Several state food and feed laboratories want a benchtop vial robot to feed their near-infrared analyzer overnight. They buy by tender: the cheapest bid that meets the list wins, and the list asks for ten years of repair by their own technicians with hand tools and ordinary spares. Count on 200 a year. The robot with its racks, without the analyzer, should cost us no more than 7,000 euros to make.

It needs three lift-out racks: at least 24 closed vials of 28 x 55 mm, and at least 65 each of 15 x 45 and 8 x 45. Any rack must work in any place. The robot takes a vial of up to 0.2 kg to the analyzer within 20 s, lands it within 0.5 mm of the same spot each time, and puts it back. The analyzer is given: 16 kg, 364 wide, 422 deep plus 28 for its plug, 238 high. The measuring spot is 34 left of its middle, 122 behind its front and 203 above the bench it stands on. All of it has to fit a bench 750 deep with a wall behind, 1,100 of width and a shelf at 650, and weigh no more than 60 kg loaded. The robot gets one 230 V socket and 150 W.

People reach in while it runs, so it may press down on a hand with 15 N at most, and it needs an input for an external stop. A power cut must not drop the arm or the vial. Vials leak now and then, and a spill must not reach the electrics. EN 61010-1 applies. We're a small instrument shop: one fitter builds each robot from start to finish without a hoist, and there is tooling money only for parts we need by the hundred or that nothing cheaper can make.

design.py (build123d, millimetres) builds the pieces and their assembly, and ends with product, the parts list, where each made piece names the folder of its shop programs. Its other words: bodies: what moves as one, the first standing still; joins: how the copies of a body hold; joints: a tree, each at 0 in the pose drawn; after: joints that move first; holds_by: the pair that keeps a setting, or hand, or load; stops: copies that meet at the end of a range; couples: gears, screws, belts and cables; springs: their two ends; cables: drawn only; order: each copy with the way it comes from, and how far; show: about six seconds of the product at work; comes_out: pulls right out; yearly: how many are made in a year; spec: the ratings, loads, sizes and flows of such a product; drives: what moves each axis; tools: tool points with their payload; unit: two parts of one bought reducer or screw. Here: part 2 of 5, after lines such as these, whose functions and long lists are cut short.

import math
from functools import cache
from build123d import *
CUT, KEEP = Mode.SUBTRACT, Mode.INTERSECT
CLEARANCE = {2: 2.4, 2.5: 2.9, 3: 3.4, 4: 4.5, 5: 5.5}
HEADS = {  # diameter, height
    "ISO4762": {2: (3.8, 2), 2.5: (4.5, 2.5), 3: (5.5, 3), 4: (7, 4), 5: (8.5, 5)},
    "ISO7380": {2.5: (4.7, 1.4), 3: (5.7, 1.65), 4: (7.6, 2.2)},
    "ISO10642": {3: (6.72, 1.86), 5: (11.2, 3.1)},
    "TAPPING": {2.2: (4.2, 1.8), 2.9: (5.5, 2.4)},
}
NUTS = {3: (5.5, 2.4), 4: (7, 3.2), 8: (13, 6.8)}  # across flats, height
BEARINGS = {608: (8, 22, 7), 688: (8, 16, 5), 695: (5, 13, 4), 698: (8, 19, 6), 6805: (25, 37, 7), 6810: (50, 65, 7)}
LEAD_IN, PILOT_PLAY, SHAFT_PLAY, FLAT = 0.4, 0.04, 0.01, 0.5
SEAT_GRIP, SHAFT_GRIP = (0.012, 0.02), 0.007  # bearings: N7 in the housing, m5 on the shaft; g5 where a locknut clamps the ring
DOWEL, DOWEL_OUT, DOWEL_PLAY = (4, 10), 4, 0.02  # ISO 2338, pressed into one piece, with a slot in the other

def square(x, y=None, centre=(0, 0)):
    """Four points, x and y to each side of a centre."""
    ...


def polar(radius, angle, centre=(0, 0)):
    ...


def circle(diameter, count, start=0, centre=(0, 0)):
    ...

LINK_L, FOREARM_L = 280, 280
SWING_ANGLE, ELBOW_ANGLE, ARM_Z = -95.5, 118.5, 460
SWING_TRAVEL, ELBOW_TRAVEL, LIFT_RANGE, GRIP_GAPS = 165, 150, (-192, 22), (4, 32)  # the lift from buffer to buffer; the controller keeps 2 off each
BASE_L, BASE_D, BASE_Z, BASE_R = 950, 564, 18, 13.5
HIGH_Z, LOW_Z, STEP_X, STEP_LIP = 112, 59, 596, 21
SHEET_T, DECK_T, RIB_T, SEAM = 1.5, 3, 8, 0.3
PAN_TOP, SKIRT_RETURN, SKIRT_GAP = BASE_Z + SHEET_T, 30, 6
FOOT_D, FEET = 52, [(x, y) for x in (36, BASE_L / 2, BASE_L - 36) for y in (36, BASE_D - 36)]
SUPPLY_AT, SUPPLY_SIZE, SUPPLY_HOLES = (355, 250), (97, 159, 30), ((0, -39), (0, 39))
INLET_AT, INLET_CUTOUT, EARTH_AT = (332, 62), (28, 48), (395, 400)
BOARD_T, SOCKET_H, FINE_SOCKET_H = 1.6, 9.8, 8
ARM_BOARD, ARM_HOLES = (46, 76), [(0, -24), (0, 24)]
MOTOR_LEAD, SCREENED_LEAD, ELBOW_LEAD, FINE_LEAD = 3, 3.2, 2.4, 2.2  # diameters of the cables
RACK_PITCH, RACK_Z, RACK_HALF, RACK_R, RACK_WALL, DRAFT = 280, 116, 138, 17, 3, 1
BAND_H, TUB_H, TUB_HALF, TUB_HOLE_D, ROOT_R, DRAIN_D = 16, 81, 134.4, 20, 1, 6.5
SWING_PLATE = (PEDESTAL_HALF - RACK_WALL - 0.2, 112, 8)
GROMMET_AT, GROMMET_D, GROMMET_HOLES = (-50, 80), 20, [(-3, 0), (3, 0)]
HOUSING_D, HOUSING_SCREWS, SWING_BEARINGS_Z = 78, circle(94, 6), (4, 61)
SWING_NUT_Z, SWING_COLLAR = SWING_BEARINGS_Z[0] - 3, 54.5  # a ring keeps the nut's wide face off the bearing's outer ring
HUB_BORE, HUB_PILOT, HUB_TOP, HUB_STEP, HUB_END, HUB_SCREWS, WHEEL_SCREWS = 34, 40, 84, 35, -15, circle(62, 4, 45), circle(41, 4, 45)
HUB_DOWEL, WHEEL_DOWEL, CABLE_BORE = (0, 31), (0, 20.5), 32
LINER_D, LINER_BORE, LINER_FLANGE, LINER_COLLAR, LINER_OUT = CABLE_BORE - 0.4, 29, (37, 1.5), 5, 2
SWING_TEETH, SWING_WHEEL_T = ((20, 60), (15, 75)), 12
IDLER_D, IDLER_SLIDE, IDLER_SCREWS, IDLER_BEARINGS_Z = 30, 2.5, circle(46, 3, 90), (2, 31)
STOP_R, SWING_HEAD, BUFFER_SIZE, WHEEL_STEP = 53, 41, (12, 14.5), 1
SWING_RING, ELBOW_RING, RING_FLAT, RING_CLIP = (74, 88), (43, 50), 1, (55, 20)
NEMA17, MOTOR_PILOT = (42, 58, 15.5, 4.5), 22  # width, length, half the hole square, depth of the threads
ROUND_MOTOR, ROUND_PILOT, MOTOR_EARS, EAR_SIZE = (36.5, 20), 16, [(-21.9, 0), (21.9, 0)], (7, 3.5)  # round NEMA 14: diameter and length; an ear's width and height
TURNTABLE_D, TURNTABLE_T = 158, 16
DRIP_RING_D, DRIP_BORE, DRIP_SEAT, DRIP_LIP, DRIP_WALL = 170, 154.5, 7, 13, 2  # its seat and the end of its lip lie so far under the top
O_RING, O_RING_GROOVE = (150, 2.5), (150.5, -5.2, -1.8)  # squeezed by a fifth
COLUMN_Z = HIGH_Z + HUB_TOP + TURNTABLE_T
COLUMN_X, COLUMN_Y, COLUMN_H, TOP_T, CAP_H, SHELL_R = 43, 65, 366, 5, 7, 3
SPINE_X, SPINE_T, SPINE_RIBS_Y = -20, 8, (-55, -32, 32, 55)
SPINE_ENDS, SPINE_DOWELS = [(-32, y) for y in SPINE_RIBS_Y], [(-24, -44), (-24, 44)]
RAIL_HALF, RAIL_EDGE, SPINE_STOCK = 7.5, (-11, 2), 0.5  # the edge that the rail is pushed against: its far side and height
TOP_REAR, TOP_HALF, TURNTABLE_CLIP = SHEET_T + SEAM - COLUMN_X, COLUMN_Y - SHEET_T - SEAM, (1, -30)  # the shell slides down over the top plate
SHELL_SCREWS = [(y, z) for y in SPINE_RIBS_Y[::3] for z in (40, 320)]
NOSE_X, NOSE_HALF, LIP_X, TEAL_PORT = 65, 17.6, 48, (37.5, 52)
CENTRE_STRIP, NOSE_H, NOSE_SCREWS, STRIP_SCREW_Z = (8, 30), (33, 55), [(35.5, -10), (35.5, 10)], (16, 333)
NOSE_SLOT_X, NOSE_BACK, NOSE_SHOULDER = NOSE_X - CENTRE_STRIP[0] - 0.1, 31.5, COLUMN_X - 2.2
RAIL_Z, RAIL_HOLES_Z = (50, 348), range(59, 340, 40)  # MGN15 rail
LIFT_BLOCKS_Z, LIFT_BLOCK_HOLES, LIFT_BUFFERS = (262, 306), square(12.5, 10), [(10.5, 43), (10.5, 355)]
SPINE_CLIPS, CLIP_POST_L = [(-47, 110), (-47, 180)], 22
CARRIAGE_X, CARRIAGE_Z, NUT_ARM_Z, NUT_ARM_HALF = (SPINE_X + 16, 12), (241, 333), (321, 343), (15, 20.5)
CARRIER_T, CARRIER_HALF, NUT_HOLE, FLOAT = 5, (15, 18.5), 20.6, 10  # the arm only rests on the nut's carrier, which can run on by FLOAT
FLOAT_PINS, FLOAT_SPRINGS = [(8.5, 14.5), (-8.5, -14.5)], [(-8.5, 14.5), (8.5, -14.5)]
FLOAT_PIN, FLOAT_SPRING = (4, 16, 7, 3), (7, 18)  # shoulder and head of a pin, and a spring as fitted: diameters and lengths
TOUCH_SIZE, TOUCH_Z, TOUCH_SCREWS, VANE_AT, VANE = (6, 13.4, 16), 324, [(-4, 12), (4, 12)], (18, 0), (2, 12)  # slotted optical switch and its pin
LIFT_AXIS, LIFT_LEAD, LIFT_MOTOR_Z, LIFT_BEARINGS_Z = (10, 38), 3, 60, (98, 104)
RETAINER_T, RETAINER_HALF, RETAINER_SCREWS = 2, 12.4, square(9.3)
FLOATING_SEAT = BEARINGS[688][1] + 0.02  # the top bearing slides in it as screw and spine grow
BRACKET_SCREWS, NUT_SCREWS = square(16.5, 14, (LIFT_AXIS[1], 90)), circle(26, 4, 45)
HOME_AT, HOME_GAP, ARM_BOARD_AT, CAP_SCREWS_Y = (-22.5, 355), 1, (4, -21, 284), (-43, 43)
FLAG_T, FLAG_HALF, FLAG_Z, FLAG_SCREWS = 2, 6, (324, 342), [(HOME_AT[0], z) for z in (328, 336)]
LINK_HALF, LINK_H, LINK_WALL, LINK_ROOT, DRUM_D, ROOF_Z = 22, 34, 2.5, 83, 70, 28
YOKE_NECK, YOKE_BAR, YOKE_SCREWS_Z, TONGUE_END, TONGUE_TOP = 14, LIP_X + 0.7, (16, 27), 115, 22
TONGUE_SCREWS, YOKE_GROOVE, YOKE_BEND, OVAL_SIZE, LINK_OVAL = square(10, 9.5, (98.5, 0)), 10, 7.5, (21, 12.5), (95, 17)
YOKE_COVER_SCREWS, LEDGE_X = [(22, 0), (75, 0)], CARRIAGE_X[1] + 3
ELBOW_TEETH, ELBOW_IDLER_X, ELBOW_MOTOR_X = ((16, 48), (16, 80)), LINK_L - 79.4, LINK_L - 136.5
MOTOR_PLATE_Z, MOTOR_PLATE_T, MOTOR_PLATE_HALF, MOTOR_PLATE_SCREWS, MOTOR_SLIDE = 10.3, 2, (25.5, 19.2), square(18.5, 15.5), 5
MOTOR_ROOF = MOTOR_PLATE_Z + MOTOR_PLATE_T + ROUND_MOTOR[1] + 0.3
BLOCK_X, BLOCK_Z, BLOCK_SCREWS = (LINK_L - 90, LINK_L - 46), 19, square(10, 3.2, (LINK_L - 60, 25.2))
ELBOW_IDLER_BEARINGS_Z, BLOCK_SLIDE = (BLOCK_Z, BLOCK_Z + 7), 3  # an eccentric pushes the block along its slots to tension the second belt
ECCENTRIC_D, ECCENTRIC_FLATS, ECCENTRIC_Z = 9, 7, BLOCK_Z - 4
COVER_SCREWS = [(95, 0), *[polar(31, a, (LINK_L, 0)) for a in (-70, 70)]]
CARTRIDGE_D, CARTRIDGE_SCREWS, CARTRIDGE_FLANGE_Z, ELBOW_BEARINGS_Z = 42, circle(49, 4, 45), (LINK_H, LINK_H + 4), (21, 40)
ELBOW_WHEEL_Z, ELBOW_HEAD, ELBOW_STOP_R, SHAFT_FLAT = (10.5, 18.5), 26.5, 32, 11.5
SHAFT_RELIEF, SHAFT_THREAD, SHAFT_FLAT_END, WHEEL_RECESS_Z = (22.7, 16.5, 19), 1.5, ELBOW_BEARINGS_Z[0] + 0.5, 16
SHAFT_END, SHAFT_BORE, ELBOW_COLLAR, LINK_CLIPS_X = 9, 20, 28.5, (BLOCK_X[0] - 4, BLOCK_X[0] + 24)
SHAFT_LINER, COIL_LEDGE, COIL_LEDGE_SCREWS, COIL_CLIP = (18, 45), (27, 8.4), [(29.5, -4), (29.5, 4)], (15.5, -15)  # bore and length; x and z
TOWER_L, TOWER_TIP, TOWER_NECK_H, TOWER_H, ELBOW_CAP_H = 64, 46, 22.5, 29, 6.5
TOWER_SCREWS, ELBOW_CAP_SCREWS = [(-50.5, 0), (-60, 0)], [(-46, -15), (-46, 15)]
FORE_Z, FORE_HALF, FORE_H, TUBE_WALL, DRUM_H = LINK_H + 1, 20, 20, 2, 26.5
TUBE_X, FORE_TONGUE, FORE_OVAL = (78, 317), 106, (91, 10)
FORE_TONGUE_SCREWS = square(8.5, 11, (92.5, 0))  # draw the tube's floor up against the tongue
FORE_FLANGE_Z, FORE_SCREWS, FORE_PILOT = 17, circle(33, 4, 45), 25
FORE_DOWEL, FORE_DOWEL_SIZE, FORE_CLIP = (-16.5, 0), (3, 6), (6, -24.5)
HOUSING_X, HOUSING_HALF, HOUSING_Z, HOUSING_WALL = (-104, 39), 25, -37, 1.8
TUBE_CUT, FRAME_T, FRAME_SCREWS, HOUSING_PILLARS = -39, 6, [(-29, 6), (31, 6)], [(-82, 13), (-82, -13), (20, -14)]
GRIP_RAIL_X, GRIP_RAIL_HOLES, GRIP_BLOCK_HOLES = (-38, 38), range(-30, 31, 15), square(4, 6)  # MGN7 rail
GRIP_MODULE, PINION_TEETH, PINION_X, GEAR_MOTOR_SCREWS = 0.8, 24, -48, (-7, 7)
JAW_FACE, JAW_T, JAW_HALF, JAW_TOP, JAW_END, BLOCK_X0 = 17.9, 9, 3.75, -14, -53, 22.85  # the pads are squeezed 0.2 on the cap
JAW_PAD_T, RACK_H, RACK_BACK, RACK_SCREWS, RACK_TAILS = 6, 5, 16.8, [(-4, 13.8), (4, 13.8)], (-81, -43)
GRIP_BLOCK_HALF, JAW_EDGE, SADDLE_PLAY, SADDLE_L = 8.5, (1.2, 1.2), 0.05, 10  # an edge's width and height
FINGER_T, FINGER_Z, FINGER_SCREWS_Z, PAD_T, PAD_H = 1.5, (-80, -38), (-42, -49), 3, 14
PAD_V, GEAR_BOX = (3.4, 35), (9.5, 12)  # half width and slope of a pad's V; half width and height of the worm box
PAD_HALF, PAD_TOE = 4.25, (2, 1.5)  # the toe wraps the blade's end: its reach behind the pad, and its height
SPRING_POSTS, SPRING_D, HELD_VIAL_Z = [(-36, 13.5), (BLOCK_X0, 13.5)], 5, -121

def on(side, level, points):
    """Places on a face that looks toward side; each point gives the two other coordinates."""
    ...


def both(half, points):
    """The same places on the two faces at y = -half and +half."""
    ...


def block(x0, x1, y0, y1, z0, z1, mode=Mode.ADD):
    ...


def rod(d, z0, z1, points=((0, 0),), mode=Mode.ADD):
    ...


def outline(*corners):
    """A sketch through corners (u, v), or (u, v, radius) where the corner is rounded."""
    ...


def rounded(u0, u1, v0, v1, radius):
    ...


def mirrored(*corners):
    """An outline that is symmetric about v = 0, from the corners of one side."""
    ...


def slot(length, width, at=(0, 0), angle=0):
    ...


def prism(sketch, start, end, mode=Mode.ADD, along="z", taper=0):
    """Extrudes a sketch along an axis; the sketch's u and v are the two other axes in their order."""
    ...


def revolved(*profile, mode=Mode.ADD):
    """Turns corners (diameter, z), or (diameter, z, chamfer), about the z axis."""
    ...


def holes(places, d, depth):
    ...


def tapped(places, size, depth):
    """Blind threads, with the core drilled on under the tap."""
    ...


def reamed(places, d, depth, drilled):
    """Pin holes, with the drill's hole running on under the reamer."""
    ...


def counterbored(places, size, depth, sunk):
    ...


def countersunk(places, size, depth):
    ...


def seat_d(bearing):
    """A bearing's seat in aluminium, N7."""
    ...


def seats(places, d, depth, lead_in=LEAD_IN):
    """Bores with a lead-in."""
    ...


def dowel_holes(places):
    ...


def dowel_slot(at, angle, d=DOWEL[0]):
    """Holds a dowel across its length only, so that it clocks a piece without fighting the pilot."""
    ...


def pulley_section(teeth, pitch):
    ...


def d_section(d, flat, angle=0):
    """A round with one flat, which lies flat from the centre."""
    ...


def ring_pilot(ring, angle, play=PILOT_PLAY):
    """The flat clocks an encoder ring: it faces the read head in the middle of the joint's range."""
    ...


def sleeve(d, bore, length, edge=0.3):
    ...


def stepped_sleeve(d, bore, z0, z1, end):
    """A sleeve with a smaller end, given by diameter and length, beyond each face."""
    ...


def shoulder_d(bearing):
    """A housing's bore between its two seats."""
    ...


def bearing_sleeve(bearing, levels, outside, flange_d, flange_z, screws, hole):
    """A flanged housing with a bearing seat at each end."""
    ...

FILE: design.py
@cache
def make_swing_wheel():
    """HTD 5M, piloted in the hub's bore, with a step that centres the encoder ring."""
    pilot = HUB_BORE - PILOT_PLAY
    with BuildPart() as part:
        prism(pulley_section(SWING_TEETH[1][1], 5), -SWING_WHEEL_T, -WHEEL_STEP)
        prism(ring_pilot(SWING_RING, 90), -WHEEL_STEP, 0)
        revolved((0, 0), (pilot, 0), (pilot, 3, LEAD_IN), (0, 3))
        seats(on("-z", -SWING_WHEEL_T, [(0, 0)]), CABLE_BORE, SWING_WHEEL_T + 3)
        prism(dowel_slot(WHEEL_DOWEL, 90), -DOWEL_OUT - 1, 0, CUT)
        holes(on("+z", 0, WHEEL_SCREWS), CLEARANCE[4], SWING_WHEEL_T)
        holes(on("+z", 0, [(STOP_R, 0)]), 5, SWING_WHEEL_T)
    return part.part


@cache
def make_swing_liner():
    """Lines turntable, hub and wheel for the coiled cables. Its flange is sealed to the turntable, and its collar keeps spills out."""
    (flange_d, flange_t), end = LINER_FLANGE, HIGH_Z + HUB_END - SWING_WHEEL_T - LINER_OUT - COLUMN_Z
    with BuildPart() as part:
        revolved((LINER_BORE, end, 0.5), (LINER_D, end), (LINER_D, 0), (flange_d, 0), (flange_d, flange_t), (LINER_D, flange_t), (LINER_D, LINER_COLLAR), (LINER_BORE, LINER_COLLAR, 0.5))
    return part.part


def idler_shaft(bearing, z0, levels, head_d, head_h):
    """Pressed into its upper bearing; the lower one and the bonded pulleys slide on."""
    d, _, width = BEARINGS[bearing]
    seat_z, head_z, slip, tight = levels[0], levels[1] + width, d - SHAFT_PLAY, d + SHAFT_GRIP
    with BuildPart() as part:
        revolved((0, z0), (slip, z0, LEAD_IN), (slip, levels[1] - 1), (tight, levels[1]), (tight, head_z), (head_d, head_z), (head_d, head_z + head_h, 0.3), (0, head_z + head_h))
        block(d / 2 - FLAT, d, -d, d, z0, seat_z, CUT)
    return part.part


@cache
def make_swing_idler_shaft():
    return idler_shaft(608, HUB_END - SWING_WHEEL_T, IDLER_BEARINGS_Z, 11, 3)


@cache
def make_elbow_idler_shaft():
    return idler_shaft(695, 2, ELBOW_IDLER_BEARINGS_Z, 7, 1)


# Column


@cache
def make_turntable():
    t, step, (root, low, high) = TURNTABLE_T, DRIP_BORE - 0.2, O_RING_GROOVE
    with BuildPart() as part:
        revolved((CABLE_BORE, 0, LEAD_IN), (step, 0, LEAD_IN), (step, high), (root, high), (root, low), (step, low), (step, -DRIP_SEAT), (TURNTABLE_D, -DRIP_SEAT),
                 (TURNTABLE_D, -t, LEAD_IN), (HUB_PILOT, -t, LEAD_IN), (HUB_PILOT, 4 - t), (CABLE_BORE, 4 - t))
        prism(dowel_slot(HUB_DOWEL, 90), -t, DOWEL_OUT + 1 - t, CUT)
        reamed(on("+z", 0, SPINE_DOWELS[:1]), DOWEL[0], DOWEL_OUT + 2, DOWEL_OUT + 4)
        prism(dowel_slot(SPINE_DOWELS[1], 90), -DOWEL_OUT - 1, 0, CUT)
        tapped(on("+z", 0, [TURNTABLE_CLIP]), 3, 7)
        counterbored(on("+z", 0, HUB_SCREWS), 5, t, 6)
        counterbored(on("-z", -t, SPINE_ENDS), 5, t, 6)
        counterbored(on("-z", -t, [(TEAL_PORT[0], k * TEAL_PORT[1]) for k in (-1, 1)] + NOSE_SCREWS), 3, t, 6)
    return part.part


@cache
def make_drip_ring():
    """The turntable's rim. It is pushed on over an O-ring once the pedestal cover is down, and its lip hangs outside the cover's collar."""
    lip = DRIP_RING_D - 2 * DRIP_WALL
    with BuildPart() as part:
        revolved((DRIP_BORE, 0), (DRIP_RING_D, 0, 1.5), (DRIP_RING_D, -DRIP_LIP), (lip, -DRIP_LIP), (lip, -DRIP_SEAT), (DRIP_BORE, -DRIP_SEAT, 0.8))
    return part.part


def spine_section():
    """As extruded, with stock on the seats of rail and lift bracket."""
    back, web, half, (edge, high), seat = -COLUMN_X + SHEET_T, SPINE_X - SPINE_T, 60, RAIL_EDGE, SPINE_X + SPINE_STOCK
    ribs = [corner for y in SPINE_RIBS_Y for corner in ((web, y - 5, 2), (back, y - 5, 1), (back, y + 5, 1), (web, y + 5, 2))]
    return outline((SPINE_X, -half, 1), *ribs[1:-1], (seat, half), (seat, SPINE_STOCK - RAIL_HALF), (SPINE_X + high, SPINE_STOCK - RAIL_HALF), (SPINE_X + high, edge), (SPINE_X, edge))


@cache
def make_spine():
    """Extrusion that carries rail, lift bracket and shell. Its ends, the rail's seat and the rail's edge are milled in one clamping."""
    with BuildPart() as part:
        prism(spine_section(), 0, COLUMN_H)
        block(SPINE_X, 0, RAIL_EDGE[0], COLUMN_Y, 0, COLUMN_H, CUT)
        block(SPINE_X, SPINE_X + RAIL_EDGE[1], RAIL_EDGE[0], -RAIL_HALF, *RAIL_Z)
        dowel_holes(on("-z", 0, SPINE_DOWELS))
        tapped(on("-z", 0, SPINE_ENDS) + on("+z", COLUMN_H, SPINE_ENDS), 5, 13)
        holes(on("+x", SPINE_X, [(0, z) for z in RAIL_HOLES_Z]), 3, SPINE_T)
        holes(on("+x", SPINE_X, BRACKET_SCREWS[:2]), 4, SPINE_T)
        holes(on("+x", SPINE_X, LIFT_BUFFERS), 5, SPINE_T)
        tapped(on("+x", SPINE_X, SPINE_CLIPS), 3, 5.6)
        tapped(on("+x", SPINE_X, BRACKET_SCREWS[2:]), 4, 10)
        holes(on("+x", SPINE_X, [HOME_AT]), 8, SPINE_T)
        holes(on("+x", SPINE_X, [(-12, 24)]), 12, SPINE_T)
        tapped(on("-x", -COLUMN_X + SHEET_T, SHELL_SCREWS), 3, 7)
    return part.part


@cache
def make_column_shell():
    x, y, t, r = COLUMN_X, COLUMN_Y, SHEET_T, SHELL_R
    with BuildPart() as part:
        prism(outline((x, -y), (x, t - y), (t - x, t - y, r), (t - x, y - t, r), (x, y - t), (x, y), (-x, y, r + t), (-x, -y, r + t)), SEAM, COLUMN_H - SEAM)
        holes(on("-x", -x, SHELL_SCREWS), CLEARANCE[3], t)
    return part.part


def teal_section():
    inner, outer, back, (x, y) = NOSE_HALF + 0.2, COLUMN_Y - SHEET_T - SEAM, COLUMN_X - 2, TEAL_PORT
    return outline((back, inner, 1), (LIP_X, inner, 0.5), (LIP_X, inner + 2, 0.5), (COLUMN_X, inner + 2, 1), (COLUMN_X, outer, 1.4), (back, outer, 0.5),
                   (back, y + 3, 1), (x - 3, y + 3, 2), (x - 3, y - 3, 2), (back, y - 3, 1))


@cache
def make_teal_strip():
    with BuildPart() as part:
        prism(teal_section(), 0, COLUMN_H)
        tapped(on("-z", 0, [TEAL_PORT]) + on("+z", COLUMN_H, [TEAL_PORT]), 3, 9)
    return part.part


@cache
def make_centre_strip():
    t, w = CENTRE_STRIP
    with BuildPart() as part:
        prism(rounded(NOSE_X - t, NOSE_X, -w / 2, w / 2, 1), SEAM, COLUMN_H - SEAM)
        tapped(both(w / 2, [(NOSE_X - t / 2, z) for z in STRIP_SCREW_Z]), 2.5, 6)
    return part.part


def nose_block(height, screw_z):
    """Shuts one end of the lift slots, holds the centre strip between its cheeks and backs the teal strips with its shoulders."""
    t, w = CENTRE_STRIP
    with BuildPart() as part:
        block(NOSE_BACK, NOSE_X - 0.5, -NOSE_HALF, NOSE_HALF, 0, height)
        block(NOSE_BACK, NOSE_SHOULDER, -NOSE_HALF - 5, NOSE_HALF + 5, 0, height)
        block(NOSE_SLOT_X, NOSE_X, -w / 2 - 0.15, w / 2 + 0.15, 0, height, CUT)
        tapped(on("-z", 0, NOSE_SCREWS), 3, 9)
        holes(both(NOSE_HALF, [(NOSE_X - t / 2, screw_z)]), CLEARANCE[2.5], 3)
    return part.part


@cache
def make_lower_nose():
    return nose_block(NOSE_H[0], STRIP_SCREW_Z[0])


@cache
def make_upper_nose():
    return nose_block(NOSE_H[1], COLUMN_H - STRIP_SCREW_Z[1])


@cache
def make_top_plate():
    with BuildPart() as part:
        prism(rounded(TOP_REAR, COLUMN_X - 0.4, -TOP_HALF, TOP_HALF, SHELL_R), 0, TOP_T)
        seats(on("-z", 0, [LIFT_AXIS]), FLOATING_SEAT, TOP_T)
        countersunk(on("+z", TOP_T, SPINE_ENDS), 5, TOP_T)
        countersunk(on("+z", TOP_T, [(TEAL_PORT[0], k * TEAL_PORT[1]) for k in (-1, 1)] + NOSE_SCREWS), 3, TOP_T)
        tapped(on("-x", TOP_REAR, [(y, TOP_T / 2) for y in CAP_SCREWS_Y]), 2.5, 6)
    return part.part


@cache
def make_column_cap():
    x, y = COLUMN_X + 1.5, COLUMN_Y + 1.5
    with BuildPart() as part:
        prism(rounded(-x, x, -y, y, 4), 0, CAP_H)
        fillet(part.edges().group_by(Axis.Z)[-1], 0.8)
        prism(rounded(TOP_REAR, COLUMN_X + 0.2, -TOP_HALF - 0.4, TOP_HALF + 0.4, 2.5), 0, TOP_T + 0.3, CUT)
        holes(on("-x", -x, [(y, TOP_T / 2) for y in CAP_SCREWS_Y]), CLEARANCE[2.5], x + TOP_REAR)
    return part.part


@cache
def make_lift_bracket():
    """Holds the lift motor under the two bearings of the screw, about the screw's axis."""
    back, half, seat = SPINE_X - LIFT_AXIS[0], NEMA17[0] / 2, BEARINGS[698]
    low, top = LIFT_BEARINGS_Z[0], LIFT_BEARINGS_Z[1] + seat[2]
    with BuildPart() as part:
        block(back, back + 7, -half, half, LIFT_MOTOR_Z, top)
        block(back, half, -half, half, LIFT_MOTOR_Z, LIFT_MOTOR_Z + 6)
        block(back, 13, -RETAINER_HALF, RETAINER_HALF, low - 2, top)
        rod(MOTOR_PILOT + 0.1, LIFT_MOTOR_Z, LIFT_MOTOR_Z + 6, mode=CUT)
        rod(seat[1] - 2.5, low - 2, top, mode=CUT)
        seats(on("+z", top, [(0, 0)]), seat_d(698), top - low)
        holes(on("-z", LIFT_MOTOR_Z, square(NEMA17[2])), CLEARANCE[3], 6)
        holes(on("-x", back, [(y - LIFT_AXIS[1], z) for y, z in BRACKET_SCREWS]), CLEARANCE[4], 7)
        tapped(on("+z", top, RETAINER_SCREWS), 2.5, 8)
    return part.part


@cache
def make_bearing_retainer():
    """Holds the screw's outer rings down when the gripper presses on something."""
    with BuildPart() as part:
        prism(rounded(-RETAINER_HALF, RETAINER_HALF, -RETAINER_HALF, RETAINER_HALF, 3), 0, RETAINER_T)
        rod(BEARINGS[698][1] - 2.5, 0, RETAINER_T, mode=CUT)
        holes(on("-z", 0, RETAINER_SCREWS), CLEARANCE[2.5], RETAINER_T)
    return part.part


def bearing_spacer(bearing, levels):
    """Stands between the outer rings of a pair."""
    _, outside, width = BEARINGS[bearing]
    return sleeve(outside - 0.1, outside - 2, levels[1] - levels[0] - width, 0.2)


def shaft_spacer(bearing, levels, collar):
    """Stands between the inner rings of a pair, so that the locknut clamps a solid stack. The housing centres it until the shaft comes."""
    bore, _, width = BEARINGS[bearing]
    return stepped_sleeve(shoulder_d(bearing) - 0.6, bore + 0.1, 1, levels[1] - levels[0] - width - 1, (collar, 1))


@cache
def make_swing_hub_spacer():
    return shaft_spacer(6810, SWING_BEARINGS_Z, SWING_COLLAR)


@cache
def make_swing_nut_ring():
    return sleeve(SWING_COLLAR, BEARINGS[6810][0] + 0.1, SWING_BEARINGS_Z[0] - SWING_NUT_Z, 0.2)


@cache
def make_elbow_shaft_spacer():
    return shaft_spacer(6805, ELBOW_BEARINGS_Z, ELBOW_COLLAR)


@cache
def make_idler_bearing_spacer():
    return bearing_spacer(695, ELBOW_IDLER_BEARINGS_Z)


@cache
def make_nut_carrier():
    """Screwed to the lead nut. The carriage rests on it, and its tab carries the pin that darkens the touch switch."""
    (x, y), tab = CARRIER_HALF, VANE_AT[0] + 4
    with BuildPart() as part:
        prism(mirrored((-x, y, 2), (x, y, 2), (x, 4, 1), (tab, 4, 2)), -CARRIER_T, 0)
        rod(NUT_HOLE - 0.3, -CARRIER_T, 0, mode=CUT)
        holes(on("+z", 0, NUT_SCREWS + FLOAT_PINS), 3, CARRIER_T)
        holes(on("+z", 0, [VANE_AT]), VANE[0], CARRIER_T)
    return part.part


@cache
def make_float_spring():
    """Wire of 0.5 with 11.5 active turns, 52 long when free: it carries 6.8 N as fitted, and 0.2 N less for each 1 that it grows."""
    d, length = FLOAT_SPRING
    with BuildPart() as part:
        rod(d, 0, length)
        rod(d - 1, 0, length, mode=CUT)
    return part.part


@cache
def make_carriage():
    """On the two rail blocks: an arm that rests on the nut's carrier, a lug for the home flag and a ledge under the yoke."""
    (x0, x1), (z0, z1), (x, y), yoke = CARRIAGE_X, CARRIAGE_Z, LIFT_AXIS, ARM_Z - COLUMN_Z
    lug, low, high = HOME_AT[0] - FLAG_HALF, FLAG_Z[0], FLAG_Z[1] - 2
    (under, top), (front, half), pins = NUT_ARM_Z, NUT_ARM_HALF, [(x + u, y + v) for u, v in FLOAT_PINS]
    with BuildPart() as part:
        prism(outline((-16, z0, 2), (16, z0, 2), (16, under, 3.2), (y + half, under), (y + half, top), (y - half, top), (y - half, z1, 3.5), (-14, z1, 3.5),
                      (-14, high, 2), (lug, high, 2), (lug, low, 2), (-16, low, 3.5)), x0, x1, along="x")
        block(x0, x + front, y - half, y + half, under, top)
        block(x1, LEDGE_X, -9, 9, z0, yoke + SHEET_T)
        rod(NUT_HOLE, under, top, [LIFT_AXIS], CUT)
        holes(on("+z", top, pins), FLOAT_PIN[0] + 0.1, top - under)
        holes(on("+z", top, pins), FLOAT_PIN[2] + 0.5, top - under - FLOAT_PIN[1] + FLOAT)
        holes(on("-z", under, [(x + u, y + v) for u, v in FLOAT_SPRINGS]), FLOAT_SPRING[0] + 0.5, FLOAT_SPRING[1])
        holes(on("+x", x + front, [(y + u, TOUCH_Z + v) for u, v in TOUCH_SCREWS]), 2.5, front)
        counterbored(on("+x", x1, [(u, z + v) for z in LIFT_BLOCKS_Z for u, v in LIFT_BLOCK_HOLES]), 3, x1 - x0, 3.5)
        counterbored(on("+x", x1, FLAG_SCREWS), 3, x1 - x0, 4)
        holes(on("+x", x1, [(0, yoke + z) for z in YOKE_SCREWS_Z]), 5, x1 - x0)
        tapped(on("-y", -16, [(ARM_BOARD_AT[0] + u, ARM_BOARD_AT[2] + v) for u, v in ARM_HOLES]), 3, 7)
    return part.part


@cache
def make_home_flag():
    """Ferritic steel, which covers the home sensor's whole face from 3 below the top of the stroke."""
    with BuildPart() as part:
        prism(rounded(HOME_AT[0] - FLAG_HALF, HOME_AT[0] + FLAG_HALF, *FLAG_Z, 1), -FLAG_T, 0, along="x")
        holes(on("+x", 0, FLAG_SCREWS), 3, FLAG_T)
    return part.part


# First link


def yoke_way():
    """The cables' way under the yoke: in at its neck and round the centre strip."""
    bar, cheek = YOKE_BAR + 3.6, -(CENTRE_STRIP[1] / 2 + 0.7 + LINK_HALF) / 2
    return [(33, -YOKE_NECK - 3), (33, cheek + 2 * YOKE_BEND + 0.2), (bar, cheek + 2 * YOKE_BEND + 0.2), (bar, cheek), (72, cheek), (82, -16.6), (TONGUE_END + 2, -16.6)]


def yoke_plan(start):
    t, w = CENTRE_STRIP
    return (mirrored((start, YOKE_NECK), (YOKE_BAR, YOKE_NECK, 4.2), (YOKE_BAR, LINK_HALF, 3), (LINK_ROOT, LINK_HALF))
            - rounded(NOSE_X - t - 0.7, NOSE_X + 1.2, -w / 2 - 0.7, w / 2 + 0.7, 2.1))


@cache
def make_yoke_cover():
    """White plate under the yoke, which keeps the cables in their groove."""
    with BuildPart() as part:
        prism(yoke_plan(LEDGE_X + SEAM), 0, SHEET_T)
        holes(on("-z", 0, YOKE_COVER_SCREWS), CLEARANCE[2.5], SHEET_T)
    return part.part


@cache
def make_yoke():
    """Black bracket that comes out of the column round the centre strip."""
    inner = LINK_HALF - LINK_WALL - 0.1
    with BuildSketch() as groove:
        with BuildLine():
            FilletPolyline(*yoke_way(), radius=YOKE_BEND)
            offset(amount=ELBOW_LEAD / 2 + 0.15)
        make_face()
    with BuildPart() as part:
        prism(yoke_plan(CARRIAGE_X[1]), SHEET_T, LINK_H)
        prism(mirrored((LINK_ROOT, inner), (TONGUE_END, inner, 3)), SHEET_T, TONGUE_TOP)
        prism(groove.sketch, 0, YOKE_GROOVE, CUT)
        for z in YOKE_SCREWS_Z:
            holes(on("+x", TONGUE_END if z < TONGUE_TOP else LINK_ROOT, [(0, z)]), 9, (TONGUE_END if z < TONGUE_TOP else LINK_ROOT) - 45)
            holes(on("-x", CARRIAGE_X[1], [(0, z)]), CLEARANCE[5], 45)
        counterbored(on("-z", SHEET_T, TONGUE_SCREWS), 4, TONGUE_TOP, 7.5)
        tapped(on("-z", SHEET_T, COVER_SCREWS[:1] + YOKE_COVER_SCREWS), 2.5, 6)
        tapped(both(inner, [LINK_OVAL]), 4, 10)
    return part.part


def drum_plan(start, half, d, blend):
    """A beam from x = start that runs into a drum on the elbow axis, at x = 0."""
    with BuildSketch() as sketch:
        Circle(d / 2)
        with Locations((start / 2, 0)):
            Rectangle(abs(start), 2 * half)
        fillet(sketch.vertices().filter_by(lambda v: abs(abs(v.Y) - half) < 0.01 and abs(v.X) < d / 2), blend)
    return sketch.sketch


@cache
def link_plan():
    return Pos(LINK_L, 0) * drum_plan(LINK_ROOT - LINK_L, LINK_HALF, DRUM_D, 10)


@cache
def make_first_link():
    """Milled hollow from below; the roof is thick over the tongue and under the elbow's cartridge."""
    inner, roof, elbow, front = LINK_HALF - LINK_WALL, LINK_H - LINK_WALL, (LINK_L, 0), ELBOW_MOTOR_X + 27
    with BuildSketch() as room:
        add(Pos(LINK_L, 0) * drum_plan(LINK_ROOT - LINK_L - 5, inner, DRUM_D - 2 * LINK_WALL, 10 + LINK_WALL))
        with Locations(*COVER_SCREWS[1:]):
            Circle(3.4, mode=CUT)
        fillet(room.vertices().filter_by(lambda v: v.X > LINK_L + 1 and abs(v.Y) > 20), 3.2)
        with Locations((LINK_L + COIL_LEDGE[0] + 4, 0)):
            Rectangle(8, 40, mode=CUT)
        fillet(room.vertices().filter_by(lambda v: abs(v.X - LINK_L - COIL_LEDGE[0]) < 0.01), 3.2)
    with BuildPart() as part:
        prism(link_plan(), SHEET_T, LINK_H)
        prism(room.sketch, 0, MOTOR_PLATE_Z + MOTOR_PLATE_T, CUT)
        prism(room.sketch & rounded(front + 12, LINK_L + DRUM_D, -DRUM_D, DRUM_D, 0), 0, ROOF_Z, CUT)
        prism(rounded(LINK_L, LINK_L + COIL_LEDGE_SCREWS[0][0] + 3.3, -7.5, 7.5, 3.2), 0, COIL_LEDGE[1], CUT)
        prism(mirrored((LINK_ROOT - 5, inner), (TONGUE_END + 1.5, inner, 3.2)), 0, TONGUE_TOP, CUT)
        prism(rounded(TONGUE_END, ELBOW_MOTOR_X, -EAR_SIZE[0] / 2 - 0.5, EAR_SIZE[0] / 2 + 0.5, 0), 0, TONGUE_TOP, CUT)
        prism(mirrored((front, inner, 3.2), (BLOCK_X[1] + 4, inner, 3.2)), 0, roof, CUT)
        prism(rounded(ELBOW_MOTOR_X, front + 5, -9, 9, 0), 0, roof, CUT)
        prism(slot(ROUND_MOTOR[0] + 1 + MOTOR_SLIDE, ROUND_MOTOR[0] + 1, (ELBOW_MOTOR_X, 0)), 0, MOTOR_ROOF, CUT)
        seats(on("+z", LINK_H, [elbow]), CARTRIDGE_D, LINK_H - ROOF_Z)
        holes(on("+z", LINK_H, [(LINK_L + x, y) for x, y in CARTRIDGE_SCREWS]), 3, LINK_H - ROOF_Z)
        holes(on("+z", LINK_H, [(LINK_L - ELBOW_HEAD - 3, y) for y in (-6.5, 6.5)]), 2, LINK_H - ROOF_Z)
        holes(on("+z", LINK_H, [(LINK_L + x, y) for x, y in TOWER_SCREWS]), CLEARANCE[3], LINK_WALL)
        reamed(on("+z", LINK_H, [(LINK_L + ELBOW_STOP_R, 0)]), 3, 4.5, 5)
        tapped(on("-z", TONGUE_TOP, TONGUE_SCREWS), 4, 8)
        tapped(on("-z", MOTOR_PLATE_Z + MOTOR_PLATE_T, [(ELBOW_MOTOR_X + x, y) for x, y in MOTOR_PLATE_SCREWS]), 3, 7)
        tapped(on("-z", SHEET_T, COVER_SCREWS[1:]), 2.5, 6)
        tapped(on("-z", COIL_LEDGE[1], [(LINK_L + x, y) for x, y in COIL_LEDGE_SCREWS]), 2, 5.5)
        for at in BLOCK_SCREWS:
            prism(slot(CLEARANCE[2.5] + BLOCK_SLIDE - 0.4, CLEARANCE[2.5] - 0.2, at), -LINK_HALF, LINK_HALF, CUT, "y")
        holes(both(LINK_HALF, [LINK_OVAL]), CLEARANCE[4], LINK_WALL)
    return part.part


@cache
def make_link_cover():
    with BuildPart() as part:
        prism(link_plan(), 0, SHEET_T)
        block(0, LINK_ROOT + SEAM, -DRUM_D, DRUM_D, 0, SHEET_T, CUT)
        holes(on("-z", 0, COVER_SCREWS), CLEARANCE[2.5], SHEET_T)
    return part.part


@cache
def make_oval_clamp():
    """Black pad under the screws at the sides of a link's tongue."""
    with BuildPart() as part:
        prism(slot(*OVAL_SIZE), 0, 3)
        holes(on("+z", 3, [(0, 0)]), CLEARANCE[4], 3)
        holes(on("+z", 3, [(0, 0)]), 8, 1.5)
    return part.part


@cache
def make_motor_plate():
    x, y = MOTOR_PLATE_HALF
    with BuildPart() as part:
        prism(rounded(-x, x, -y, y, 2), 0, MOTOR_PLATE_T)
        rod(ROUND_PILOT + 0.3, 0, MOTOR_PLATE_T, mode=CUT)
        holes(on("-z", 0, MOTOR_EARS), CLEARANCE[3], MOTOR_PLATE_T)
        for at in MOTOR_PLATE_SCREWS:  # slots tension the first belt, wherever the idler block stands
            prism(slot(3 + MOTOR_SLIDE, CLEARANCE[3], at), 0, MOTOR_PLATE_T, CUT)
    return part.part


@cache
def make_idler_block():
    """The eccentric on the tower's front screw bears on the floor of its notch."""
    half, top, (_, seat, width) = LINK_HALF - LINK_WALL - 0.05, LINK_H - LINK_WALL, BEARINGS[695]
    (front, _), (rear, _), notch = *TOWER_SCREWS, (ECCENTRIC_D + BLOCK_SLIDE) / 2 + 1
    with BuildPart() as part:
        prism(rounded(*BLOCK_X, -half, half, 2), BLOCK_Z, top)
        prism(rounded(LINK_L + front - ECCENTRIC_D / 2, LINK_L, -notch, notch, 3.2), BLOCK_Z, top, CUT)
        rod(seat - 2, BLOCK_Z, top, [(ELBOW_IDLER_X, 0)], CUT)
        seats(on("-z", BLOCK_Z, [(ELBOW_IDLER_X, 0)]), seat_d(695), ELBOW_IDLER_BEARINGS_Z[1] + width - BLOCK_Z)
        prism(slot(3.2 + BLOCK_SLIDE, CLEARANCE[3], (LINK_L + rear, 0)), BLOCK_Z, top, CUT)
        tapped(both(half, BLOCK_SCREWS), 2.5, 6)
    return part.part

@cache
def make_belt_eccentric():
    """Half a turn of a socket on its flats moves the idler block through its whole travel."""
    length, flat = LINK_H - LINK_WALL - ECCENTRIC_Z, ECCENTRIC_FLATS / 2
    with BuildPart() as part:
        revolved((0, 0), (ECCENTRIC_D, 0, 0.3), (ECCENTRIC_D, length, 0.3), (0, length))
        for k in (-1, 1):
            block(k * flat, k * ECCENTRIC_D, -ECCENTRIC_D, ECCENTRIC_D, 0, BLOCK_Z - ECCENTRIC_Z, CUT)
        holes(on("-z", 0, [(0, BLOCK_SLIDE / 2)]), 3.2, length)
    return part.part


@cache
def make_coil_bracket():
    """Carries the clip that clamps the lower end of the elbow's coil."""
    (x, y), (u, v) = COIL_CLIP, COIL_LEDGE_SCREWS[1]
    with BuildPart() as part:
        prism(outline((x - 11, y - 4, 1), (u - 3, y - 4, 6), (u - 3, -v - 3, 0.5), (u + 3, -v - 3, 3), (u + 3, v + 3, 3), (x + 5, v + 3, 3), (x + 5, y + 4, 3), (x - 11, y + 4, 1)), -SHEET_T, 0)
        holes(on("+z", 0, COIL_LEDGE_SCREWS), CLEARANCE[2], SHEET_T)
        holes(on("+z", 0, [COIL_CLIP]), 3, SHEET_T)
    return part.part


@cache
def make_elbow_cartridge():
    return bearing_sleeve(6805, ELBOW_BEARINGS_Z, CARTRIDGE_D, 56, CARTRIDGE_FLANGE_Z, CARTRIDGE_SCREWS, CLEARANCE[3])


@cache
def make_elbow_shaft():
    """Hollow for the gripper's cable and its liner; M25x1.5 for the locknut, and a flat for the wheel."""
    seat, shoulder, flange = BEARINGS[6805][0] - SHAFT_PLAY, ELBOW_BEARINGS_Z[1] + BEARINGS[6805][2], FORE_Z + FORE_FLANGE_Z
    pilot, (root, low, high) = FORE_PILOT - PILOT_PLAY, SHAFT_RELIEF
    with BuildPart() as part:
        revolved((SHAFT_BORE, SHAFT_END, LEAD_IN), (seat, SHAFT_END, 0.7), (seat, low), (root, low), (root, high), (seat, high), (seat, shoulder), (ELBOW_COLLAR, shoulder),
                 (ELBOW_COLLAR, flange - 4), (40, flange - 4, LEAD_IN), (40, flange, LEAD_IN), (pilot, flange), (pilot, flange + 2.5, LEAD_IN), (SHAFT_BORE, flange + 2.5, 0.7))
        block(SHAFT_FLAT, seat, -seat, seat, SHAFT_END, SHAFT_FLAT_END, CUT)
        holes(on("+z", flange, FORE_SCREWS), 3, 4)
        holes(on("+z", flange, [FORE_DOWEL]), FORE_DOWEL_SIZE[0], 4)
    return part.part


@cache
def make_elbow_wheel():
    """GT2, with the locknut sunk into its underside."""
    z0, z1 = ELBOW_WHEEL_Z
    with BuildPart() as part:
        prism(pulley_section(ELBOW_TEETH[1][1], 2), z0, z1)
        prism(ring_pilot(ELBOW_RING, 180), z1, z1 + WHEEL_STEP)
        rod(ELBOW_COLLAR, z1, ELBOW_BEARINGS_Z[0])
        rod(43, z0, WHEEL_RECESS_Z, mode=CUT)
        prism(d_section(BEARINGS[6805][0] + 0.06, SHAFT_FLAT + 0.03), z0, ELBOW_BEARINGS_Z[0], CUT)
    return part.part


@cache
def make_tower():
    """Carries the elbow's cap; its foot is a wedge, on which the forearm stops 1 degree past each end of its range."""
    lean = math.tan(math.radians(180 - ELBOW_TRAVEL))
    with BuildPart() as part:
        prism(mirrored((-TOWER_L, LINK_HALF, 4), (-DRUM_D / 2 - 1, LINK_HALF, 1)), TOWER_NECK_H, TOWER_H)
        prism(mirrored((-TOWER_L, 2.4 + (TOWER_L - TOWER_TIP) * lean, 1.5), (-TOWER_TIP, 2.4, 1.5)), 0, TOWER_NECK_H)
        tapped(on("-z", 0, TOWER_SCREWS), 3, 8)
        holes(on("+z", TOWER_H, ELBOW_CAP_SCREWS), CLEARANCE[2], TOWER_H - TOWER_NECK_H)
        holes(on("-z", TOWER_NECK_H, ELBOW_CAP_SCREWS), 5, 5)
    return part.part


@cache
def make_elbow_cap():
    with BuildSketch() as plan:
        add(drum_plan(-TOWER_L, LINK_HALF, DRUM_D, 10))
        fillet(plan.vertices().group_by(Axis.X)[0], 4)
    with BuildPart() as part:
        prism(plan.sketch, 0, ELBOW_CAP_H)
        fillet(part.edges().group_by(Axis.Z)[-1], 1.5)
        fillet(part.edges().group_by(Axis.Z)[0], 0.6)
        rod(DRUM_D - 6, 0, ELBOW_CAP_H - 2, mode=CUT)
        holes(on("-z", 0, ELBOW_CAP_SCREWS), 1.7, 5.5)
    return part.part


# Forearm and gripper


@cache
def make_forearm_hub():
    """Drum over the cartridge, with a tongue for the tube. The pin in its arc groove guards the cable while the tower is off."""
    inner, reach = FORE_HALF - TUBE_WALL - 0.15, ELBOW_TRAVEL + 2
    with BuildSketch() as groove:
        SlotArc(CenterArc((0, 0), ELBOW_STOP_R, -reach, 2 * reach, mode=Mode.PRIVATE), 3.5)
    with BuildPart() as part:
        prism(drum_plan(TUBE_X[0], FORE_HALF, DRUM_D, 8), 0, FORE_H)
        rod(DRUM_D, FORE_H, DRUM_H)
        block(TUBE_X[0], FORE_TONGUE, -inner, inner, TUBE_WALL, FORE_H - TUBE_WALL - 0.4)
        rod(57.5, 0, 7, mode=CUT)
        rod(CARTRIDGE_D + 3, 0, FORE_FLANGE_Z, mode=CUT)
        seats(on("-z", FORE_FLANGE_Z, [(0, 0)]), FORE_PILOT, FORE_H - FORE_FLANGE_Z)
        rod(DRUM_D - 6, FORE_H, DRUM_H, mode=CUT)
        prism(rounded(18, 28, -7.5, 7.5, 3.5), 7, FORE_H, CUT)
        prism(groove.sketch, 0, 3, CUT)
        holes(on("+x", FORE_TONGUE, [(0, FORE_H / 2 + 1)]), 10, FORE_TONGUE - 22)
        holes(on("+z", FORE_H, FORE_SCREWS), CLEARANCE[3], FORE_H - FORE_FLANGE_Z)
        prism(dowel_slot(FORE_DOWEL, 0, FORE_DOWEL_SIZE[0]), FORE_FLANGE_Z, FORE_H, CUT)
        tapped(on("+z", FORE_H, [FORE_CLIP]), 3, 7)
        tapped(both(inner, [FORE_OVAL]), 4, 10)
        tapped(on("-z", TUBE_WALL, FORE_TONGUE_SCREWS), 3, 7)
    return part.part


@cache
def make_forearm_tube():
    """Box tube 40 x 20 x 2; its floor is cut away over the gripper."""
    inner = FORE_HALF - TUBE_WALL
    with BuildPart() as part:
        prism(rounded(-FORE_HALF, FORE_HALF, 0, FORE_H, TUBE_WALL), *TUBE_X, along="x")
        block(*TUBE_X, -inner, inner, TUBE_WALL, FORE_H - TUBE_WALL, CUT)
        block(FOREARM_L + TUBE_CUT, TUBE_X[1], -FORE_HALF, FORE_HALF, 0, TUBE_WALL + 0.5, CUT)
        prism(slot(22, 10, (FOREARM_L - 90, 0)), 0, TUBE_WALL, CUT)
        holes(both(FORE_HALF, [FORE_OVAL]), CLEARANCE[4], TUBE_WALL)
        countersunk(on("-z", 0, FORE_TONGUE_SCREWS), 3, TUBE_WALL)
        holes(both(FORE_HALF, [(FOREARM_L + x, z) for x, z in FRAME_SCREWS]), CLEARANCE[3], TUBE_WALL)
    return part.part


@cache
def make_gripper_frame():
    """Plate under the tube, with two cheeks inside it and a wall that shuts its end."""
    half, end = FORE_HALF - TUBE_WALL - 0.1, TUBE_X[1] - FOREARM_L
    with BuildPart() as part:
        prism(mirrored((HOUSING_X[0] + 6, 10, 2), (HOUSING_X[0] + 17, half, 4), (end, half)), -FRAME_T, 0)
        block(TUBE_CUT + 2, end, -half, half, 0, 11)
        block(end - 2.5, end, -half, half, 0, FORE_H - TUBE_WALL - 0.1)
        prism(rounded(TUBE_CUT - 5, end - 2.5, 7 - half, half - 7, 4.5), 0, FORE_H, CUT)
        prism(slot(30, 10, (-96, 0)), -FRAME_T, 0, CUT)
        holes(on("-z", -FRAME_T, [(x, 0) for x in GRIP_RAIL_HOLES]), 2, FRAME_T)
        tapped(on("-z", -FRAME_T, HOUSING_PILLARS[2:]), 3, 6)
        holes(on("-z", -FRAME_T, HOUSING_PILLARS[:2]), 3, FRAME_T)
        reamed(on("-z", -FRAME_T, SPRING_POSTS[:1]), 2, 4.4, 5)
        counterbored(on("+z", 0, [(PINION_X, y) for y in GEAR_MOTOR_SCREWS]), 2, FRAME_T, 2.5)
        holes(both(half, FRAME_SCREWS), 3, 7)
    return part.part


def housing_plan(half, inset):
    x0, x1 = HOUSING_X[0] + inset, HOUSING_X[1] - inset
    back = 9 - inset / 2
    return mirrored((x0, half - inset - back, 6 - inset), (x0 + back + 4, half - inset, 6 - inset), (x1, half - inset, max(half - 19.5 - inset, 0.1)))


@cache
def make_gripper_housing():
    """Cover with sloping shoulders that runs up flush with the tube."""
    with BuildPart() as part:
        for inset, mode in ((0, Mode.ADD), (HOUSING_WALL, CUT)):
            levels = ((HOUSING_Z + inset, HOUSING_HALF), (-11 - inset / 2, HOUSING_HALF), (-5 - inset / 2, FORE_HALF), (TUBE_WALL + 0.2, FORE_HALF))
            loft([Pos(Z=z) * housing_plan(half, inset) for z, half in levels], ruled=True, mode=mode)
        fillet(part.edges().group_by(Axis.Z)[0], 1)
        block(HOUSING_X[0], TUBE_CUT + 0.4, -FORE_HALF, FORE_HALF, -0.8, FORE_H, CUT)
        rod(9, HOUSING_Z + HOUSING_WALL, -FRAME_T, HOUSING_PILLARS)
        counterbored(on("-z", HOUSING_Z, HOUSING_PILLARS), 3, -HOUSING_Z, -HOUSING_Z - FRAME_T - 3)
        reach = GRIP_GAPS[1] / 2 + PAD_T + FINGER_T + JAW_T + 1.5
        prism(rounded(-reach, reach, -JAW_HALF - 1, JAW_HALF + 1, 1), HOUSING_Z, HOUSING_Z + HOUSING_WALL, CUT)
    return part.part


@cache
def make_jaw():
    """About the middle of its rail block: a pad with an edge for the block and one for the rack, and the leg that carries the finger."""
    face, under, half, (wide, high) = JAW_FACE - BLOCK_X0, JAW_TOP - JAW_PAD_T, GRIP_BLOCK_HALF, JAW_EDGE
    with BuildPart() as part:
        prism(rounded(-8, 8, -half, RACK_BACK + wide, 1), under - high, JAW_TOP)
        block(-8, 8, -half, RACK_BACK, under - high, under, CUT)
        block(-8, 8, half, half + wide, JAW_TOP, JAW_TOP + high)
        block(face, face + JAW_T, -JAW_HALF, JAW_HALF, JAW_END, under)
        holes(on("+z", JAW_TOP, GRIP_BLOCK_HOLES), CLEARANCE[2], JAW_PAD_T)
        holes(on("+z", JAW_TOP, RACK_SCREWS), 2.5, JAW_PAD_T)
        holes(on("+z", JAW_TOP, [(0, SPRING_POSTS[1][1])]), 2, JAW_PAD_T)
        tapped(on("-x", face, [(0, z) for z in FINGER_SCREWS_Z]), 2.5, 6)
    return part.part


def rack_gaps(tail, side):
    """Centres of the tooth gaps of a jaw's rack, so that a tooth of the pinion stands in one."""
    pitch, mesh = math.pi * GRIP_MODULE, side * PINION_X - BLOCK_X0
    return [x for k in range(-40, 40) if abs(tail) - 2 > -side * (x := mesh + k * pitch) > abs(tail) - 28]


def toothed_rack(tail, side):
    """Bar along the rail; side is 1 on the outer jaw and -1 on the inner one, whose frame is turned round."""
    m, line, lean = GRIP_MODULE, GRIP_MODULE * PINION_TEETH / 2, math.tan(math.radians(20))
    half = math.pi * m / 4 + 0.03
    with BuildPart() as part:
        block(side * tail, side * 7.5, line - m, RACK_BACK, 0, RACK_H)
        for x in rack_gaps(tail, side):
            prism(outline((x - half - m * lean, line - m), (x + half + m * lean, line - m),
                          (x + half - 1.25 * m * lean, line + 1.25 * m), (x - half + 1.25 * m * lean, line + 1.25 * m)), 0, RACK_H, CUT)
        holes(on("-z", 0, RACK_SCREWS), CLEARANCE[2.5], RACK_H)
    return part.part


@cache
def make_long_rack():
    return toothed_rack(RACK_TAILS[0], 1)


@cache
def make_short_rack():
    return toothed_rack(RACK_TAILS[1], -1)


@cache
def make_rack_saddle():
    """Rides on the motor's shaft and backs both racks where they mesh, which sets their distance from the pinion."""
    half, box, under = RACK_BACK + SADDLE_PLAY, GEAR_BOX[0] + 0.1, -FRAME_T - GEAR_BOX[1]
    over = JAW_TOP - JAW_PAD_T + 0.2
    with BuildPart() as part:
        prism(rounded(-SADDLE_L / 2, SADDLE_L / 2, -half - JAW_EDGE[0], half + JAW_EDGE[0], 0.5), over - 4, under + 2)
        block(-SADDLE_L, SADDLE_L, -half, half, over - 4, over, CUT)
        block(-SADDLE_L, SADDLE_L, -box, box, under, under + 2, CUT)
        rod(3 + SADDLE_PLAY, over, under, mode=CUT)
    return part.part


def gear_section(module, teeth, backlash):
    """Involute teeth of 20 degrees, the first on the x axis."""
    pitch, angle = module * teeth / 2, math.radians(20)
    base, root, tip = pitch * math.cos(angle), pitch - 1.25 * module, pitch + module

    def half(r):
        roll = math.acos(min(base / r, 1))
        return math.degrees((math.pi * module / 2 - backlash) / (2 * pitch) + math.tan(angle) - angle - math.tan(roll) + roll)

    with BuildSketch() as sketch:
        with BuildLine():
            for k in range(teeth):
                a = k * 360 / teeth
                for way in (-1, 1):
                    Line(polar(root, a + way * half(base)), polar(base, a + way * half(base)))
                    ThreePointArc(*[polar(r, a + way * half(r)) for r in (base, pitch, tip)])
                ThreePointArc(*[polar(tip, a + way * half(tip)) for way in (-1, 0, 1)])
                ThreePointArc(polar(root, a + half(base)), polar(root, a + 180 / teeth), polar(root, a + 360 / teeth - half(base)))
        make_face()
    return sketch.sketch


@cache
def make_pinion():
    with BuildPart() as part:
        prism(gear_section(GRIP_MODULE, PINION_TEETH, 0.06), 0, RACK_H - 0.5)
        revolved((0, 0), (10, 0), (10, -6, LEAD_IN), (0, -6))
        rod(3, -6, RACK_H, mode=CUT)
        holes(on("+x", 5, [(0, -3)]), 3, 10)
    return part.part


@cache
def make_finger():
    with BuildPart() as part:
        prism(rounded(-JAW_HALF, JAW_HALF, FINGER_Z[0] + PAD_TOE[1], FINGER_Z[1], 1.5), -FINGER_T, 0, along="x")
        holes(on("+x", 0, [(0, z) for z in FINGER_SCREWS_Z]), CLEARANCE[2.5], FINGER_T)
    return part.part


@cache
def make_finger_pad():
    """Its V centres a cap crosswise and keeps it upright, and its toe is all that meets a hand under the finger."""
    (half, slope), (reach, high) = PAD_V, PAD_TOE
    with BuildPart() as part:
        prism(rounded(-PAD_H / 2, PAD_H / 2, -PAD_HALF, PAD_HALF, 0.6), 0, PAD_T)
        prism(rounded(-PAD_H / 2, high - PAD_H / 2, -PAD_HALF, PAD_HALF, 0.6), -reach, 0)
        prism(outline((-half, PAD_T), (0, PAD_T - half * math.tan(math.radians(slope))), (half, PAD_T)), -PAD_H / 2, PAD_H / 2, CUT, "x")
    return part.part


SPRING_L = SPRING_POSTS[1][0] - SPRING_POSTS[0][0] - 2


@cache
def make_closing_spring():
    with BuildPart() as part:
        rod(SPRING_D, 0, SPRING_L)
        rod(SPRING_D - 1, 0, SPRING_L, mode=CUT)
    return part.part


# Bought parts


@cache
def make_screw(name):
    """By its standard's name, such as ISO4762 M4x12; the head bears on z = 0."""
    kind, size = name.split()
    d, length = map(float, size.lstrip("M").split("x"))
    with BuildPart() as part:
        if kind == "ISO4026":
            rod(d, -length, 0)
            top = 0
        else:
            head, h = HEADS[kind][d]
            crown = {"ISO4762": [(head, 0), (head, h, d / 12), (0, h)], "ISO10642": [(d, -h), (head, 0), (0, 0)]}.get(
                kind, [(head, 0), (head, 0.15 * h), (0.92 * head, 0.4 * h), (0.45 * head, h), (0, h)])
            tip = [(0.2 * d, -length), (d, 0.8 * d - length)] if kind == "TAPPING" else [(d, -length, 0.12 * d)]
            revolved((0, -length), *tip, *([] if kind == "ISO10642" else [(d, 0)]), *crown)
            top = 0 if kind == "ISO10642" else h
        prism(outline(*circle(0.62 * d, 6)), top - 0.35 * d, top, CUT)
    return part.part


@cache
def make_nut(size, height=None):
    """Lower than the plain nut it is a thin nut; higher, it has a collar with a nylon insert."""
    flats, plain = NUTS[size]
    h = height or plain
    with BuildPart() as part:
        prism(outline(*circle(flats / math.cos(math.pi / 6), 6)), 0, min(h, plain))
        rod(0.92 * flats, 0, h)
        rod(size, 0, h, mode=CUT)
    return part.part


@cache
def make_spring_anchor(length, neck):
    with BuildPart() as part:
        revolved((0, 0), (2, 0), (2, neck - 0.4), (1.2, neck - 0.4), (1.2, neck + 0.4), (2, neck + 0.4), (2, length), (0, length))
    return part.part


@cache
def make_round(d, length, bore=0):
    """Pins, studs, magnets, spacers and rings."""
    with BuildPart() as part:
        revolved((bore, 0), (d, 0), (d, length), (bore, length))
    return part.part


@cache
def make_encoder_ring(ring, angle):
    with BuildPart() as part:
        rod(ring[1], 0, RING_T)
        prism(ring_pilot(ring, angle, 0), 0, RING_T, CUT)
    return part.part


def ring_split(bearing):
    bore, outside, _ = BEARINGS[bearing]
    return round(bore + 0.32 * (outside - bore), 1)


@cache
def make_inner_ring(bearing):
    (bore, _, width), split = BEARINGS[bearing], ring_split(bearing)
    with BuildPart() as part:
        revolved((bore, 0, 0.2), (split, 0), (split, width), (bore, width, 0.2))
    return part.part


@cache
def make_outer_ring(bearing):
    (bore, outside, width), split = BEARINGS[bearing], ring_split(bearing)
    rim = outside - 0.28 * (outside - bore)
    with BuildPart() as part:
        revolved((split, 0.3), (rim, 0.3), (rim, 0), (outside, 0, 0.2), (outside, width, 0.2), (rim, width), (rim, width - 0.3), (split, width - 0.3))
    return part.part


@cache
def make_locknut(bore, nose, outside, h):
    """Slotted round nut; its face is z = 0."""
    with BuildPart() as part:
        revolved((bore, 0), (nose, 0), (nose, -0.6), (outside, -0.6), (outside, -h, 0.4), (bore, -h))
        for k in (-1, 1):
            block(k * (outside / 2 - 1.5), k * outside, -1.5, 1.5, -h, 0, CUT)
    return part.part


@cache
def make_foot():
    with BuildPart() as part:
        revolved((0, -BASE_Z), (FOOT_D - 2, -BASE_Z), (FOOT_D, 0), (8, 0), (8, 10), (0, 10))
        fillet(part.edges().group_by(Axis.Z)[0], 4)
    return part.part


@cache
def make_weld_bush():
    with BuildPart() as part:
        rod(6, 0, SKIRT_GAP)
        rod(3, 1, SKIRT_GAP, mode=CUT)
    return part.part


TIE_L = TUB_H - 2 * RACK_WALL


@cache
def make_hexagon_spacer(size, length, thread):
    """Male and female."""
    with BuildPart() as part:
        prism(outline(*circle(NUTS[size][0] / math.cos(math.pi / 6), 6)), 0, length)
        rod(size, length, length + thread)
        rod(size, 0, thread, mode=CUT)
    return part.part


@cache
def make_buffer():
    """Steel stop pin in a urethane sleeve, struck from the side."""
    d, h = BUFFER_SIZE
    with BuildPart() as part:
        revolved((0, -7), (5, -7), (5, 0), (d, 0), (d, h, 0.4), (0, h))
        prism(outline(*circle(3.5, 6)), h - 3, h, CUT)
    return part.part


@cache
def make_read_head(h, nose):
    """Hangs from z = 0 by two M2 screws."""
    with BuildPart() as part:
        prism(rounded(-nose, 6, -10, 10, 2), -h, 0)
        counterbored(on("-z", -h, [(3, y) for y in (-6.5, 6.5)]), 2, h, h - 4)
    return part.part


@cache
def make_supply():
    (x, y, h), foot = SUPPLY_SIZE, 14
    with BuildPart() as part:
        block(-x / 2, x / 2, -y / 2, y / 2 - foot, 0, h)
        block(-x / 2, x / 2, y / 2 - foot, y / 2, 0, 16)
        holes(on("-z", 0, SUPPLY_HOLES), 3, 6)
        holes(on("+z", h, [(u, v) for u in range(-30, 31, 15) for v in range(-60, 46, 15)]), 8, 1)
    return part.part


@cache
def make_mains_inlet():
    """IEC 60320 C14 with switch, fuses and filter; snaps into its panel at z = 0."""
    w, h = INLET_CUTOUT
    with BuildPart() as part:
        prism(rounded(-w / 2 - 2, w / 2 + 2, -h / 2 - 2, h / 2 + 2, 2), 0, 2.5)
        prism(rounded(-w / 2, w / 2, -h / 2, h / 2, 1.5), -45, 0)
        prism(outline((-12, 22), (12, 22), (12, 10), (7, 5), (-7, 5), (-12, 10)), -14, 2.5, CUT)
        block(-10, 10, -20, -7, 2.5, 5)
        prism(outline((-w / 2 - 0.7, -SHEET_T), (-w / 2, -6), (w / 2, -6), (w / 2 + 0.7, -SHEET_T)), -8, 4, along="y")
    return part.part


@cache
def make_plug(ways):
    """JST XH header with its keyed plug."""
    half = 1.25 * ways + 1.2
    with BuildPart() as part:
        block(-half, half, -2.9, 2.9, 0, 7)
        block(0.6 - half, half - 0.6, -2, 2, 7, SOCKET_H)
    return part.part


@cache
def make_fine_plug(ways):
    """JST PH header with its keyed plug."""
    half = ways + 0.95
    with BuildPart() as part:
        block(-half, half, -2.25, 2.25, 0, 6)
        block(-half, half, -1.6, 1.6, 6, FINE_SOCKET_H)
    return part.part


@cache
def make_grommet():
    """Split plug that its hole squeezes shut round the swing motor's two cables; its head bears on z = 0."""
    with BuildPart() as part:
        revolved((0, -SWING_PLATE[2]), (GROMMET_D + 2.2, -SWING_PLATE[2], 2), (GROMMET_D + 2.2, 0), (GROMMET_D + 6, 0), (GROMMET_D + 6, 4, 1.5), (0, 4))
        for at, d in zip(GROMMET_HOLES, (MOTOR_LEAD, SCREENED_LEAD)):
            rod(d, -SWING_PLATE[2], 4, [at], CUT)
    return part.part


@cache
def make_o_ring():
    bore, cord = O_RING
    with BuildPart() as part:
        Torus((bore + cord) / 2, cord / 2)
    return part.part


@cache
def make_float_pin():
    """Shoulder screw, whose shoulder bears on z = 0."""
    d, length, head, h = FLOAT_PIN
    with BuildPart() as part:
        revolved((0, -4), (3, -4, 0.3), (3, 0), (d - 0.02, 0), (d - 0.02, length), (head, length), (head, length + h, 0.3), (0, length + h))
        prism(outline(*circle(2.3, 6)), length + h - 2, length + h, CUT)
    return part.part


@cache
def make_touch_switch():
    """Its back lies on x = 0 and its slot opens downward; the beam crosses it 2.5 above z = 0."""
    depth, width, height = TOUCH_SIZE
    with BuildPart() as part:
        block(0, depth, -width / 2, width / 2, 0, height)
        block(0, depth, -3, 3, 0, 7, CUT)
        holes(on("+x", depth, TOUCH_SCREWS), 3.2, depth)
    return part.part
